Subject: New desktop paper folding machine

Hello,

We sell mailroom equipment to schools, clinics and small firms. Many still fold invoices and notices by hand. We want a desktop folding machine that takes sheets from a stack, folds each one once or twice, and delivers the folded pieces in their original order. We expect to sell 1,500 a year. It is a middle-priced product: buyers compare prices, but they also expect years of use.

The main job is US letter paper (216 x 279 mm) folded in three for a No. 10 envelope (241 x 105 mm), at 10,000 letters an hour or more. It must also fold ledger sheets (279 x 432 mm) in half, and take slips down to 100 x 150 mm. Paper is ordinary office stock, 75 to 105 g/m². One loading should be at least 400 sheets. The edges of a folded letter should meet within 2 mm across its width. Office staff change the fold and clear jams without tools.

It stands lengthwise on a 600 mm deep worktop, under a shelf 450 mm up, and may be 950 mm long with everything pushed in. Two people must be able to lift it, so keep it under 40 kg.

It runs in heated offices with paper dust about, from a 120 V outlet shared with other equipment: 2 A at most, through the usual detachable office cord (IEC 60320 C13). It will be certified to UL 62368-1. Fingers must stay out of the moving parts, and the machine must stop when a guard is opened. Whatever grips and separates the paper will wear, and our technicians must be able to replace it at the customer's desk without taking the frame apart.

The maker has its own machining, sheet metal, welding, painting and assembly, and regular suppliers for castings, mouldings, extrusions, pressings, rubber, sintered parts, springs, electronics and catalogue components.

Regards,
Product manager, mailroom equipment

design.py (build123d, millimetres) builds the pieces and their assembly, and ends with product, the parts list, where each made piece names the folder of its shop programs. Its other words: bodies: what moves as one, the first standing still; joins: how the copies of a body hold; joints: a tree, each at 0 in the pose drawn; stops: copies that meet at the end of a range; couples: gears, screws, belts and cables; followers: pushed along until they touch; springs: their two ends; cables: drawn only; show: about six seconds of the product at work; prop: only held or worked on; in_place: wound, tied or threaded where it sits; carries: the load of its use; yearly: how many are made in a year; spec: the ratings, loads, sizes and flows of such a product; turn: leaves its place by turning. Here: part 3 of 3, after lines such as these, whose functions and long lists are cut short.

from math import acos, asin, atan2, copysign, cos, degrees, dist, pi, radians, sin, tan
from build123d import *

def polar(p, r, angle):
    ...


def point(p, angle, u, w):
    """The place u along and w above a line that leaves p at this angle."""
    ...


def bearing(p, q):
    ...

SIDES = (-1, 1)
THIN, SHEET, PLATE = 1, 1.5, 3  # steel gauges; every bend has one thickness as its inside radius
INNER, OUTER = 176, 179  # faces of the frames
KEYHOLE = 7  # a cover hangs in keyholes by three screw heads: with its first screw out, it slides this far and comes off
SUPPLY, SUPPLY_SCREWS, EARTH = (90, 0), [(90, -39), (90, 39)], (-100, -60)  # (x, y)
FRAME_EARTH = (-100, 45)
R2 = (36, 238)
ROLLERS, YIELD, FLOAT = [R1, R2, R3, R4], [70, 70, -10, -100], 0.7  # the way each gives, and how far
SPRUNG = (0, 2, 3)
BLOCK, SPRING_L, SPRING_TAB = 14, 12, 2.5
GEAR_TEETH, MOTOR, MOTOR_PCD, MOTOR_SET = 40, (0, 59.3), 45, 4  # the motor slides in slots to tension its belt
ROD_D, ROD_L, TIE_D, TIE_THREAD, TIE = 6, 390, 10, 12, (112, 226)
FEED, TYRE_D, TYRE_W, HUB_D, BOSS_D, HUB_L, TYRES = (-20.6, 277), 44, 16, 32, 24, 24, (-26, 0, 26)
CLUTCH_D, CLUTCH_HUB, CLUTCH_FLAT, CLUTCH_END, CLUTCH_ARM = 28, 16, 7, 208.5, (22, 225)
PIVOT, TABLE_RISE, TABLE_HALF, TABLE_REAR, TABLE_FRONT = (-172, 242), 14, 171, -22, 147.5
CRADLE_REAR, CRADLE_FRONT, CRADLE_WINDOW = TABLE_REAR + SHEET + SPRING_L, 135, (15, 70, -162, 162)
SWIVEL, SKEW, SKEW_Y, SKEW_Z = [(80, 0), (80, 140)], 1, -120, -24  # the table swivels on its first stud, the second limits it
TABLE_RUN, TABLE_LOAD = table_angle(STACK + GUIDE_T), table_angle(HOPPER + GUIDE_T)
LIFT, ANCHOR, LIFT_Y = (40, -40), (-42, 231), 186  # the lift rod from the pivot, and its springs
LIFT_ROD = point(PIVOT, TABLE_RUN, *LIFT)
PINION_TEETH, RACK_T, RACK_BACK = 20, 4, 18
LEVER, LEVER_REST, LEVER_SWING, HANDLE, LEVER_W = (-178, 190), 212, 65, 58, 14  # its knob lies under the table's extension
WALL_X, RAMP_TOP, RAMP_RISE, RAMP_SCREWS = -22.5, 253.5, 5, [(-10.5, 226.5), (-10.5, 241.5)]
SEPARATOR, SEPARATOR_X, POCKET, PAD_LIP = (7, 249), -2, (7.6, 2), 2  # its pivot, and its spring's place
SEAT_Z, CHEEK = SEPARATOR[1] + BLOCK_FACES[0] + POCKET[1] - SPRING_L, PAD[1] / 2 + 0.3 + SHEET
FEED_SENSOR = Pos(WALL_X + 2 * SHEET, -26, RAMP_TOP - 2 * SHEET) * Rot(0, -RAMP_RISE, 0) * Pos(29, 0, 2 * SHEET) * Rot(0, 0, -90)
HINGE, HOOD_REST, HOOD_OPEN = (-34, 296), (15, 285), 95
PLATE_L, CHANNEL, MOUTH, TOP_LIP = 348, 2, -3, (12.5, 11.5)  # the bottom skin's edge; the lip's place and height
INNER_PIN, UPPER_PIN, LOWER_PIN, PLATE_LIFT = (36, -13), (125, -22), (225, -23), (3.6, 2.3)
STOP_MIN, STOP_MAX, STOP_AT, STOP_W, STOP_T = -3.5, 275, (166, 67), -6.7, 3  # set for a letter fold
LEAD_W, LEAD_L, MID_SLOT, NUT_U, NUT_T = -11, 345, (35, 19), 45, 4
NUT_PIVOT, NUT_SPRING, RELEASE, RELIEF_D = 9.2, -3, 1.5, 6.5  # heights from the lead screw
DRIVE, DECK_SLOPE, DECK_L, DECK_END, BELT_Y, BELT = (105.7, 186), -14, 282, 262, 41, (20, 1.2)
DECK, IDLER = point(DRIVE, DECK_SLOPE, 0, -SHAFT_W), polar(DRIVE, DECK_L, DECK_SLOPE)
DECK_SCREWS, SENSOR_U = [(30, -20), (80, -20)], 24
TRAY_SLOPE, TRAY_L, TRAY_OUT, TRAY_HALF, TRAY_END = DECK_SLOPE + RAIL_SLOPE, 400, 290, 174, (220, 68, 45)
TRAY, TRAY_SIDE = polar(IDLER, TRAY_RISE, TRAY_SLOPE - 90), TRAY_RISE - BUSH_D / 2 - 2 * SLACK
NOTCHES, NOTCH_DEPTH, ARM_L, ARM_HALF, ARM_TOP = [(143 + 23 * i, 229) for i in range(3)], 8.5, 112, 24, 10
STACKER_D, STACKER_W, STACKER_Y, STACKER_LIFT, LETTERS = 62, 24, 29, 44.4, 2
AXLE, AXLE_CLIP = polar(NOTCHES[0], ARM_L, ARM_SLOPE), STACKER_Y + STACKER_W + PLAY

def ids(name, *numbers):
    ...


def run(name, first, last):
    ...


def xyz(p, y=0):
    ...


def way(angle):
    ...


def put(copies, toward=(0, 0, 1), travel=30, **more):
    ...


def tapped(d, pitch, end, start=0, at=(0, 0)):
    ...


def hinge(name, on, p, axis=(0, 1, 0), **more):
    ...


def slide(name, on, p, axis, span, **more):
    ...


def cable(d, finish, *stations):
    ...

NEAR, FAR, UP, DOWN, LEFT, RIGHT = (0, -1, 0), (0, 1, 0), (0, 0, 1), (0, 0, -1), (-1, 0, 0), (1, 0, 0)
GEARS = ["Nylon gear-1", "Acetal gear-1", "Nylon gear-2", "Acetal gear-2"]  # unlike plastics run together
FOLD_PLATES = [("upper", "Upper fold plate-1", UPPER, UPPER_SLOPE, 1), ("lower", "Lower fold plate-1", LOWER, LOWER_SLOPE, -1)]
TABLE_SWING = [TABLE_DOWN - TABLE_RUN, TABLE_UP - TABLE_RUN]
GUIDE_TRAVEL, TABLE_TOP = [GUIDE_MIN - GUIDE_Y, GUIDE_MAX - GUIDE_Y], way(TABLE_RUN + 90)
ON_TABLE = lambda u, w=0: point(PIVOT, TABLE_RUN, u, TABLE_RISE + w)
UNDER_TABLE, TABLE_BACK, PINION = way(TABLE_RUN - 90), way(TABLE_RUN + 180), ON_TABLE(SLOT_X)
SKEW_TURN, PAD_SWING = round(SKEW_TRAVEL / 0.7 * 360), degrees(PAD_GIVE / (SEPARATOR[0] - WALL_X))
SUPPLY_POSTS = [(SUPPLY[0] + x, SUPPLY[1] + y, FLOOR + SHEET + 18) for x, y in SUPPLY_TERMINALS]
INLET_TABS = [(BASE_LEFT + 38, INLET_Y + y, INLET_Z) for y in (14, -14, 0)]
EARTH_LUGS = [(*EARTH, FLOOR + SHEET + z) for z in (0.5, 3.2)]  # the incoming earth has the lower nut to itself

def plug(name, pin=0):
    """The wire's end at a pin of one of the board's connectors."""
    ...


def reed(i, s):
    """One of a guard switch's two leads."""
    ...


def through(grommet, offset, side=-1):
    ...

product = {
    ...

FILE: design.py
    "joints": [
        hinge("motor", "frame", MOTOR), hinge("roller 2", "frame", R2),
        *[slide(f"bushes {i + 1}", "frame", ROLLERS[i], way(YIELD[i]), [0, FLOAT]) for i in SPRUNG],
        *[hinge(f"roller {i + 1}", f"bushes {i + 1}", ROLLERS[i]) for i in SPRUNG],
        hinge("feed", "frame", FEED), hinge("conveyor", "frame", DRIVE), hinge("idler", "frame", IDLER),
        # the springs lift the table until paper or table meets the tyres, a little short of the slot's end
        hinge("table", "frame", PIVOT, NEAR, range=TABLE_SWING, holds_by="load"),
        hinge("skew", "table", ON_TABLE(SWIVEL[0][0]), TABLE_TOP, range=[-SKEW, SKEW]),
        {**hinge("skew knob", "table", (0, 0), way(TABLE_RUN), range=[-SKEW_TURN, SKEW_TURN]),
         "type": "screw", "pitch": 0.7, "at": xyz(ON_TABLE(TABLE_REAR, SKEW_Z), SKEW_Y)},
        hinge("separator", "frame", SEPARATOR, NEAR, range=[0, PAD_SWING]),
        *[slide(f"{side.lower()} guide", "skew", PINION, axis, GUIDE_TRAVEL, holds_by=[f"Lock screw-{i}", "Feed table-1"])
          for i, side, axis in ((1, "Near", NEAR), (2, "Far", FAR))],
        hinge("pinion", "skew", PINION, TABLE_TOP),
        # the lever's window itself draws the table down, once it has caught up with the lift rod
        hinge("lever", "frame", LEVER, FAR, range=[0, LEVER_SWING], after={"table": TABLE_SWING[0]}, holds_by=["Lever washer-2", "Near frame-1"]),
        hinge("top cover", "frame", HINGE, NEAR, range=[0, HOOD_OPEN]),
        # lifted, its rod also goes along the slot into two other notches; without paper the wheels drop onto the belts
        {**slide("stacker", "frame", NOTCHES[0], UP, {"slide": [0, NOTCH_DEPTH], "turn": [0, STACKER_LIFT]}, holds_by="hand"),
         "type": "turn-slide", "about": list(NEAR)},
        hinge("near wheel", "stacker", AXLE), hinge("far wheel", "stacker", AXLE),  # turned by the letters under them
        slide("tray", "frame", TRAY, way(TRAY_SLOPE), [0, TRAY_OUT], comes_out=True),
        slide("paper", "skew", PINION, TABLE_BACK, [0, 420], loose=True)],
    "followers": [{"joint": "skew", "between": ["Feed table-1", "Skew washer-1"], "toward": -1}],

    "stops": [
        *[{"joint": "table", "at": a, "between": ["Cross rod-1", "Far frame-1"]} for a in TABLE_SWING],
        {"joint": "skew knob", "at": -SKEW_TURN, "between": ["Skew stop-1", "Skew nut-1"]},
        *[{"joint": "separator", "at": a, "between": ["Separator pad-1", c]} for a, c in ((0, "Feed tyre-2"), (PAD_SWING, "Ramp-1"))],
        *[{"joint": "lever", "at": a, "between": ["Feed lever-1", "Lever stop-1"]} for a in (0, LEVER_SWING)],
        *[{"joint": "near guide", "at": a, "between": ["Rack-1", "Feed table-1"]} for a in GUIDE_TRAVEL],
        *[{"joint": f"bushes {i + 1}", "at": FLOAT, "between": [f"Roller bush-{i + 1}", "Near frame-1"]} for i in SPRUNG],
        *[{"joint": "top cover", "at": 0, "between": ["Top cover-1", pin_]} for pin_ in ids("Locating pin", 6, 12)],
        *[{"joint": "top cover", "at": HOOD_OPEN, "between": ["Top cover-1", bush_]} for bush_ in ids("Flanged bush", 1, 2)],
        *[{"joint": "stacker.turn", "at": a, "between": ["Stacker wheel-1", c]} for a, c in ((0, "Folded letters-1"), (STACKER_LIFT, "Fold stop-1"))],
        *[{"joint": "stacker.slide", "at": a, "between": ["Cross rod-2", "Far frame-1"]} for a in (0, NOTCH_DEPTH)],
        {"joint": "tray", "at": 0, "between": ["Extension tray-1", "Flanged bush-5"]}],

    "couples": [
        {"follows": "roller 2", "drive": "motor", "between": ["Large pulley-1", "Small pulley-1"], "belt": "Motor belt-1"},
        *[{"follows": f"roller {i}", "drive": f"roller {k}", "ratio": -1, "between": [GEARS[i - 1], GEARS[k - 1]]} for i, k in ((1, 2), (3, 2), (4, 3))],
        {"follows": "feed", "drive": "roller 1", "between": ["Feed pulley-1", "Small pulley-2"], "belt": "Feed belt-1"},
        {"follows": "conveyor", "drive": "roller 4", "between": ["Large pulley-2", "Small pulley-3"], "belt": "Stacker belt-1"},
        {"follows": "idler", "drive": "conveyor", "between": ["Idler shaft-1", "Drive shaft-1"], "belt": "Conveyor belt-1"},
        {"follows": "pinion", "drive": "near guide", "ratio": degrees(2 / PINION_TEETH), "between": ["Pinion-1", "Rack-1"]},
        {"follows": "far guide", "drive": "pinion", "ratio": radians(PINION_TEETH / 2), "between": ["Rack-2", "Pinion-1"]}],
    "springs": [
        {"copy": "Light spring-1", "from": ["frame", [SEPARATOR_X, 0, SEAT_Z]], "to": ["separator", [SEPARATOR_X, 0, SEAT_Z + SPRING_L]]},
        {"copy": "Skew spring-1", "from": ["table", xyz(ON_TABLE(CRADLE_REAR, SKEW_Z), SKEW_Y)], "to": ["skew", xyz(ON_TABLE(TABLE_REAR + SHEET, SKEW_Z), SKEW_Y)]},
        *[{"copy": f"Nip spring-{n}", "from": [f"bushes {i + 1}", xyz(polar(ROLLERS[i], BLOCK / 2, YIELD[i]), y)],
           "to": ["frame", xyz(polar(ROLLERS[i], BLOCK / 2 + SPRING_L, YIELD[i]), y)]}
          for n, (y, i) in enumerate([(s * (INNER + PLATE / 2), i) for s in SIDES for i in SPRUNG], 1)],
        *[{"copy": f"Table spring-{n}", "from": ["table", xyz(polar(LIFT_ROD, ROD_D / 2, bearing(LIFT_ROD, ANCHOR)), s * LIFT_Y)],
           "to": ["frame", xyz(polar(ANCHOR, 2, bearing(ANCHOR, LIFT_ROD)), s * LIFT_Y)]} for n, s in enumerate(SIDES, 1)]],
    "cables": [
        *[cable(2.4, colour, (INLET_TABS[i], RIGHT), ((-20, -75 - 6 * i, 45), RIGHT), (SUPPLY_POSTS[i], DOWN)) for i, colour in enumerate(("brown rubber", "blue rubber"))],
        cable(2.4, "green rubber", (INLET_TABS[2], RIGHT), ((-95, -80, 30), DOWN), (EARTH_LUGS[0], DOWN)),
        cable(2.4, "green rubber", (EARTH_LUGS[1], UP), ((-20, -90, 35), RIGHT), (SUPPLY_POSTS[2], DOWN)),
        *[cable(2.4, "green rubber", (EARTH_LUGS[1], UP), ((-90, s * 140, 35), (0, s, 0)), (xyz(FRAME_EARTH, s * (INNER - 1)), (0, s, 0))) for s in SIDES],
        *[cable(1.8, colour, (SUPPLY_POSTS[4 - i], UP), ((30, -120 - 5 * i, 70), LEFT), through(0, (-2, 2 - 4 * i)), plug("J1", i))
          for i, colour in enumerate(("red rubber", "black rubber"))],
        *[cable(1.8, colour, ((*polar((MOTOR[0], INNER - 108), s * 10.4, 0), MOTOR[1] - s * 6), NEAR), through(0, (2, 2 - 4 * i)), plug("J2", i))
          for i, s, colour in ((0, -1, "red rubber"), (1, 1, "black rubber"))],
        cable(4, "grey rubber", ((-35, -OUTER - 42, 272), DOWN), ((-38, -OUTER - 35, 210), DOWN), plug("J3")),
        cable(1.2, "white rubber", reed(0, -1), ((0, -OUTER - 22, 250), DOWN), plug("J4", 0)),
        cable(1.2, "white rubber", reed(0, 1), ((75, -OUTER - 18, 280), RIGHT), (reed(1, -1)[0], FAR)),
        cable(1.2, "white rubber", reed(1, 1), ((60, -OUTER - 26, 205), LEFT), (reed(2, -1)[0], FAR)),
        cable(1.2, "white rubber", reed(2, 1), ((-4, -OUTER - 32, 168), RIGHT), plug("J4", 1)),
        *[cable(1.2, "yellow rubber", ((FEED[0] + s, CLUTCH_END - 6, FEED[1] - CLUTCH_D / 2), DOWN), ((70 + s, CLUTCH_END, 150), RIGHT), through(1, (s, 3.5), 1),
                through(1, (s, 3.5)), ((30, -OUTER - 32 + s, 158), LEFT), plug("J7", i)) for i, s in enumerate(SIDES)],
        cable(3, "grey rubber", (xyz(point(DECK, DECK_SLOPE, SENSOR_U, -SHEET - 6)), DOWN), ((100, -100, 145), NEAR), through(1, (0, -1)), ((30, -OUTER - 40, 146), LEFT), plug("J5")),
        cable(3, "grey rubber", ((FEED_SENSOR * Pos(18, 0, -SHEET - 3)).position, NEAR), ((-8, -110, 234), NEAR), through(2, (0, 0)), plug("J8"))],
    "show": [
        {"move": {"lever": LEVER_SWING - 15, "table": TABLE_SWING[0]}, "seconds": 0.7}, {"move": {"lever": LEVER_SWING}, "seconds": 0.2},
        {"move": {"near guide": 30}, "seconds": 0.5}, {"move": {"near guide": 0}, "seconds": 0.5},
        {"move": {"lever": LEVER_SWING - 15}, "seconds": 0.2}, {"move": {"lever": 0, "table": 0}, "seconds": 0.7},
        {"move": {"tray": 160, "top cover": HOOD_OPEN, "upper knob": -1080}, "seconds": 0.8}, {"move": {"top cover": 0}, "seconds": 0.6},
        {"move": {"motor": 6480, "near wheel": -166, "far wheel": -166}, "seconds": 3, "steady": True}],
    "carries": [{"on": ["Table extension-1"], "newtons": 23}],
    "spec": {"volts": 120, "watts": 100, "size": [None, 510, None], "grams": 30000}}

product["pieces"]["Motor"]["threads"] = [tapped(4, 0.7, -9, at=polar((0, 0), MOTOR_PCD / 2, 30 + 90 * i)) for i in range(4)]
product["pieces"]["Lever knob"]["threads"] = [tapped(5, 0.8, 15)]
product["pieces"]["Power supply"]["threads"] = [tapped(3, 0.5, 7, at=(0, y)) for _, y in SUPPLY_SCREWS]

seat_plates = []
for i, (name, skin, mouth, slope, s) in enumerate(FOLD_PLATES, 1):
    at, outward, normal = (lambda u, w: point(mouth, slope, s * u, w)), way(slope + 90 - 90 * s), way(slope + 90)
    inward, under, u = [-v for v in outward], [-v for v in normal], STOP_AT[i - 1]
    one = lambda *names: [f"{n}-{i}" for n in names]
    edge, end = [lambda n, k=0: run(n, 8 * i - 7 + k, 8 * i + k), lambda n, k=0: run(n, 2 * i + 15 + k, 2 * i + 16 + k)]
    travel, sideways, magnet, swing = [STOP_MIN - u, STOP_MAX - u], [0, s, 0], f"Magnet-{i + 1}", degrees(asin(RELEASE / NUT_PIVOT))
    plungers = ids("Stop plunger", 2 * i - 1, 2 * i)
    product["bodies"] |= {
        f"{name} plate": [skin, magnet, *one("Bottom skin", "Plate pan", "Scale"), *edge("Channel spacer"),
                          *edge("Small screw"), *edge("Nut", 4), *end("Small screw"), *end("Nut", 4)],
        f"{name} knob": one("Lead screw", "Knob washer", "Jam nut", "Fold knob", "Knob wave washer", "Thrust nut"),
        f"{name} stop": [*one("Fold stop", "Nut pin"), *plungers], f"{name} release": one("Half nut")}
    spring = [xyz(at(u + NUT_U, LEAD_W + NUT_SPRING), s * y) for y in (7, 7 + SPRING_L)]
    product["springs"].append({"copy": f"Light spring-{i + 1}", "from": [f"{name} release", spring[0]], "to": [f"{name} stop", spring[1]]})
    product["joins"] += [[f"Scale-{i}", skin, "glue"], [magnet, skin, "glue"], [*one("Plate pan", "Bottom skin"), "weld"], [*one("Nut pin", "Fold stop"), "press"],
                         *[[c, f"Fold stop-{i}", "press"] for c in plungers]]
    product["joints"] += [
        # once lifted off its outer pins, the plate is drawn right out
        hinge(f"{name} plate", "frame", at(*INNER_PIN), [0, -s, 0], range=[0, PLATE_LIFT[i - 1]]),
        hinge(f"{name} knob", f"{name} plate", at(PLATE_L, LEAD_W), outward, range=[-360 * v for v in travel[::-1]]),
        slide(f"{name} stop", f"{name} plate", at(u, 0), outward, travel),  # also slides freely while the half nut is squeezed
        hinge(f"{name} release", f"{name} stop", at(u + NUT_U, LEAD_W + NUT_PIVOT), outward, range=[0, swing])]
    product["stops"] += [{"joint": f"{name} plate", "at": 0, "between": [skin, f"Locating pin-{2 * i}"]},
                         {"joint": f"{name} release", "at": swing, "between": one("Half nut", "Fold stop")},
                         *[{"joint": f"{name} stop", "at": v, "between": [f"Fold stop-{i}", end_]} for v, end_ in zip(travel, one("Plate pan", "Bottom skin"))]]
    product["couples"].append({"follows": f"{name} stop", "drive": f"{name} knob", "ratio": -1 / 360, "between": one("Half nut", "Lead screw")})
    lifted = way(slope + 90 - 90 * s + s * PLATE_LIFT[i - 1])
    way_out = [(400, lifted)] if s > 0 else [(16, lifted), (54, way(slope + 181.2)), (330, lifted)]  # the lower plate's lip ducks under the ramp
    seat_plates += [
        {"group": f"{name} plate", "steps": [
            put(one("Bottom skin")), put(one("Plate pan"), under),
            {"group": f"{name} nut", "steps": [put(one("Half nut")), put(f"Light spring-{i + 1}", sideways)]},
            {"group": f"{name} stop", "steps": [put(one("Fold stop")), put(f"@{name} nut", under), put(one("Nut pin"), outward), put(plungers, [0, -s, 0])]},
            put(f"@{name} stop", under, 50), put(edge("Channel spacer"), normal), put(skin, normal, 50), put(magnet, NEAR),
            put(edge("Small screw"), normal), put(edge("Nut", 4), under), put(end("Small screw"), outward), put(end("Nut", 4), inward),
            put(one("Scale"), normal), put(one("Knob wave washer"), under), put(one("Thrust nut"), under), put(one("Lead screw"), outward, LEAD_L),
            *[put(part, outward) for part in one("Knob washer", "Jam nut", "Fold knob")]]},
        put(f"@{name} plate", path=[[length * v for v in heading] for length, heading in way_out], turn={"at": xyz(at(*INNER_PIN)), "axis": [0, -s, 0], "angle": PLATE_LIFT[i - 1]})]


def frame_steps(frame, i, inside):
    """A frame takes its pins, bushes and runner on the bench."""
    outside = [-v for v in inside]
    return [put(frame), put(run("Locating pin", 6 * i - 5, 6 * i), inside), put(ids("Flanged bush", i, i + 2), outside),
            put(f"Plate runner-{i}", inside), put(ids("Runner screw", 2 * i - 1, 2 * i), outside)]


def winding(side, rise):
    """A screw's way in from the feed end, to a hole in that side's frame."""
    return [[0, -25 * side, 0], [0, 0, rise], [-450, 0, 0]]


def guide_steps(i, guide):
    return [{"group": guide, "steps": [put(guide), put(ids("Stud", 2 * i - 1, 2 * i), TABLE_TOP), put(f"Clinch nut-{i}", UNDER_TABLE, 10),
                                       put(f"Lock screw-{i}", TABLE_TOP, 80), put(f"Lock knob-{i}", TABLE_TOP)]},
            put(f"@{guide}", TABLE_TOP), put(f"Rack-{i}", UNDER_TABLE), *[put(ids(name, 2 * i - 1, 2 * i), UNDER_TABLE) for name in ("Rack washer", "Nut")]]


product["order"] = [
    put("Base-1"), put(run("Foot", 1, 4), DOWN), put("Earth stud-1", DOWN), put("Earth nut-1"), put("Earth nut-2"), put("Power supply-1", UP, 100),
    put(ids("Short screw", 1, 2), DOWN), put("Mains inlet-1", LEFT, 50), put(ids("Small screw", 21, 22), LEFT), put(ids("Nut", 26, 27), RIGHT),
    {"group": "far frame", "steps": [*frame_steps("Far frame-1", 2, NEAR), put(["Earth stud-3", "Grommet-3"], FAR), put(["Earth nut-4", "Clutch pin-1"], NEAR)]},
    put("@far frame", FAR), put(run("Frame screw", 10, 12), NEAR), put(run("Frame nut", 10, 12), FAR),
    put(["Motor-1", "Motor shaft-1"], NEAR, 40), put(run("Motor screw", 1, 4), FAR),
    put(run("Roller bush", 5, 8), FAR),
    # roller covers and tyres are moulded on, not slid on
    *[step for i in range(1, 5) for step in (
        {"group": f"roller {i}", "steps": [put(f"Roller core-{i}"), put(f"Roller cover-{i}", NEAR, 400)]}, put(f"@roller {i}", NEAR, 400))],
    {"group": "separator", "steps": [put("Separator bracket-1"), put("Spring post-1", DOWN), put("Light spring-1"), put("Separator block-1"), put("Separator pin-1", NEAR)]},
    {"group": "ramp", "steps": [put("Ramp-1"), put(ids("Ramp stud", 1, 2), LEFT), put("Ramp stud-3", way(RAMP_RISE + 90)),
                                put("@separator", path=[[20, 0, 0], [0, 0, -60]]), put(ids("Ramp nut", 1, 2), RIGHT), put("Separator pad-1"),
                                *[put(part, way(RAMP_RISE - 90)) for part in ("Feed sensor-1", "Ramp nut-3")]]},
    put("@ramp", LEFT, 200), put(ids("Frame screw", 13, 14), path=winding(1, -75)), put(ids("Frame nut", 13, 14), FAR),
    {"group": "feed shaft", "steps": [put("Feed shaft-1"), *[step for i in (3, 2, 1) for step in (
        put(f"Tyre hub-{i}", NEAR, 250), put(f"Feed tyre-{i}", NEAR, 250), put(f"Set screw-{i}"))],
        put("Coupling-1", FAR), put("Feed stub-1", FAR), put(ids("Set screw", 4, 5))]},
    put("@feed shaft", path=[[0, -50, 0], [0, 0, 80]]),
    put(ids("Tie rod", 1, 2), NEAR, 400), put(ids("Tie screw", 3, 4), FAR), put("Table spacer-2", NEAR, 400),
    {"group": "table", "steps": [put("Feed table-1"), put(["Pinion stud-1", *ids("Rack pin", 1, 2), *ids("Table stud", 1, 2)], TABLE_TOP),
                                 *guide_steps(1, "Near guide-1"), *guide_steps(2, "Far guide-1"),
                                 put("Pinion-1", UNDER_TABLE), put("Pinion nut-1", UNDER_TABLE),
                                 {"group": "cradle", "steps": [put("Table cradle-1"), put("Skew nut-1", way(TABLE_RUN), 10)]}, put("@cradle", UNDER_TABLE, 70),
                                 *[put(ids(name, 1, 2), UNDER_TABLE) for name in ("Table washer", "Table nut")], put("Skew spring-1", UNDER_TABLE),
                                 {"group": "skew knob", "steps": [put("Skew screw-1"), put("Skew knob-1", TABLE_BACK), put("Skew washer-1", way(TABLE_RUN))]},
                                 put("@skew knob", TABLE_BACK, 40), put("Skew stop-1", way(TABLE_RUN), 15),
                                 put(ids("Push-on clip", 1, 2), UNDER_TABLE), put("Cross rod-1", FAR, 400)]},
    put("@table", NEAR, 400), put("Table spacer-1", NEAR),
    {"group": "conveyor", "steps": [
        put("Conveyor deck-1"), put("Stud-5", way(DECK_SLOPE + 90)), put("Exit sensor-1", way(DECK_SLOPE - 90)), put("Nut-25", way(DECK_SLOPE - 90)),
        put("Tray keeper-1", NEAR), put("Tray keeper-2", FAR),
        put("Idler shaft-1", NEAR, 400), put("Flanged bush-5", NEAR), put("Flanged bush-6", FAR), put(ids("E-clip", 11, 12), LEFT)]},
    put("@conveyor", RIGHT, 300), put(ids("Frame screw", 17, 18), NEAR), put(ids("Frame nut", 17, 18), FAR), put("Drive shaft-1", NEAR, 400),
    {"put": ids("Conveyor belt", 1, 2), "in_place": "threaded"},  # endless: stretched on from the open side
    {"group": "stacker", "steps": [
        put("Stacker arm-1"), put("Cross rod-2", NEAR, 250), *[put(f"Push-on clip-{n}", (FAR, NEAR)[n % 2], 200) for n in range(5, 9)],
        put("Stacker axle-1", NEAR, 100), put("Stacker wheel-1", NEAR, 40), put("Stacker wheel-2", FAR, 40), put(ids("E-clip", 13, 14), LEFT)]},
    put("@stacker", NEAR, 400),
    # the guard is welded on, and the cover coated, before the magnet goes in
    {"group": "top cover", "steps": [put("Top cover-1"), put("Nip guard-1", DOWN), put("Magnet-1", NEAR)]}, put("@top cover", path=[[0, -8, 0], [0, 0, 60]]),
    {"group": "near frame", "steps": [
        *frame_steps("Near frame-1", 1, FAR), put(run("Standoff", 1, 4), FAR),
        put(["Lever stop-1", "Earth stud-2", "Cover switch-1", *ids("Plate switch", 1, 2), *ids("Grommet", 1, 2, 4)], NEAR), put("Earth nut-3", FAR),
        {"group": "lever", "steps": [put("Feed lever-1"), put("Lever stud-1", FAR), put(["Lever stud-2", "Lever washer-1"], NEAR)]},
        put("@lever", FAR), *[put(part, NEAR) for part in ("Lever washer-2", "Lever wave washer-1", "Lever nut-1")]]},
    put("@near frame", NEAR, 60), put(run("Frame screw", 1, 3), path=winding(-1, 85)), put(ids("Frame screw", 4, 5), path=winding(-1, -75)),
    put(ids("Frame screw", 8, 9), FAR), put(ids("Tie screw", 1, 2), NEAR),
    put("Table extension-1", LEFT, 60), put(ids("Frame screw", 6, 7), FAR, 15), put(ids("Frame screw", 15, 16), NEAR, 15),
    put(run("Frame nut", 1, 9), NEAR), put(ids("Frame nut", 15, 16), FAR),
    put(run("Roller bush", 1, 4), NEAR), put(run("Nip spring", 1, 3), NEAR), put(run("Nip spring", 4, 6), FAR),
    *[put(gear_, NEAR) for gear_ in GEARS], put(run("E-clip", 1, 4), LEFT, 12),
    {"group": "clutch", "steps": [put(["Feed clutch-1", "Clutch hub-1"]), put("Feed pulley-1", NEAR)]}, put("@clutch", FAR, 40),
    put([*run("Small pulley", 1, 3), *ids("Large pulley", 1, 2), "Roller spacer-1"], FAR), put(ids("E-clip", *range(5, 11), 15), LEFT, 12),
    {"put": ["Motor belt-1", "Feed belt-1", "Stacker belt-1"], "in_place": "threaded"},  # endless: they go on with their pulleys
    *[put(f"{name}-{n}", side) for name in ("Anchor nut", "Anchor screw", "Table spring") for n, side in ((1, NEAR), (2, FAR))],
    put("Push-on clip-3", NEAR), put("Push-on clip-4", FAR),
    put("Control board-1", NEAR), put(run("Short screw", 3, 6), NEAR),
    put("Base lid-1", LEFT, 400), put(ids("Lid screw", 1, 2), FAR), put(ids("Lid screw", 3, 4), NEAR), put("Lever knob-1", FAR),
    {"group": "near cover", "steps": [put("Near cover-1"), put(run("Cover post", 1, 4), FAR, 70), put(run("Hook screw", 1, 3), FAR),
                                      put("Touchscreen-1", path=[[0, 2, -2.3], [0, 80, 0]])]},
    put("@near cover", path=[[-KEYHOLE, 0, 0], [0, -90, 0]]), put("Cover screw-1", FAR),
    {"group": "far cover", "steps": [put("Far cover-1"), put(run("Cover post", 5, 8), NEAR, 70), put(run("Hook screw", 4, 6), NEAR)]},
    put("@far cover", path=[[-KEYHOLE, 0, 0], [0, 90, 0]]), put("Cover screw-2", NEAR),
    put("Folded letters-1", way(DECK_SLOPE), 400), put("Extension tray-1", way(TRAY_SLOPE), 450), *seat_plates,
    put("Paper stack-1", TABLE_BACK, 300)]
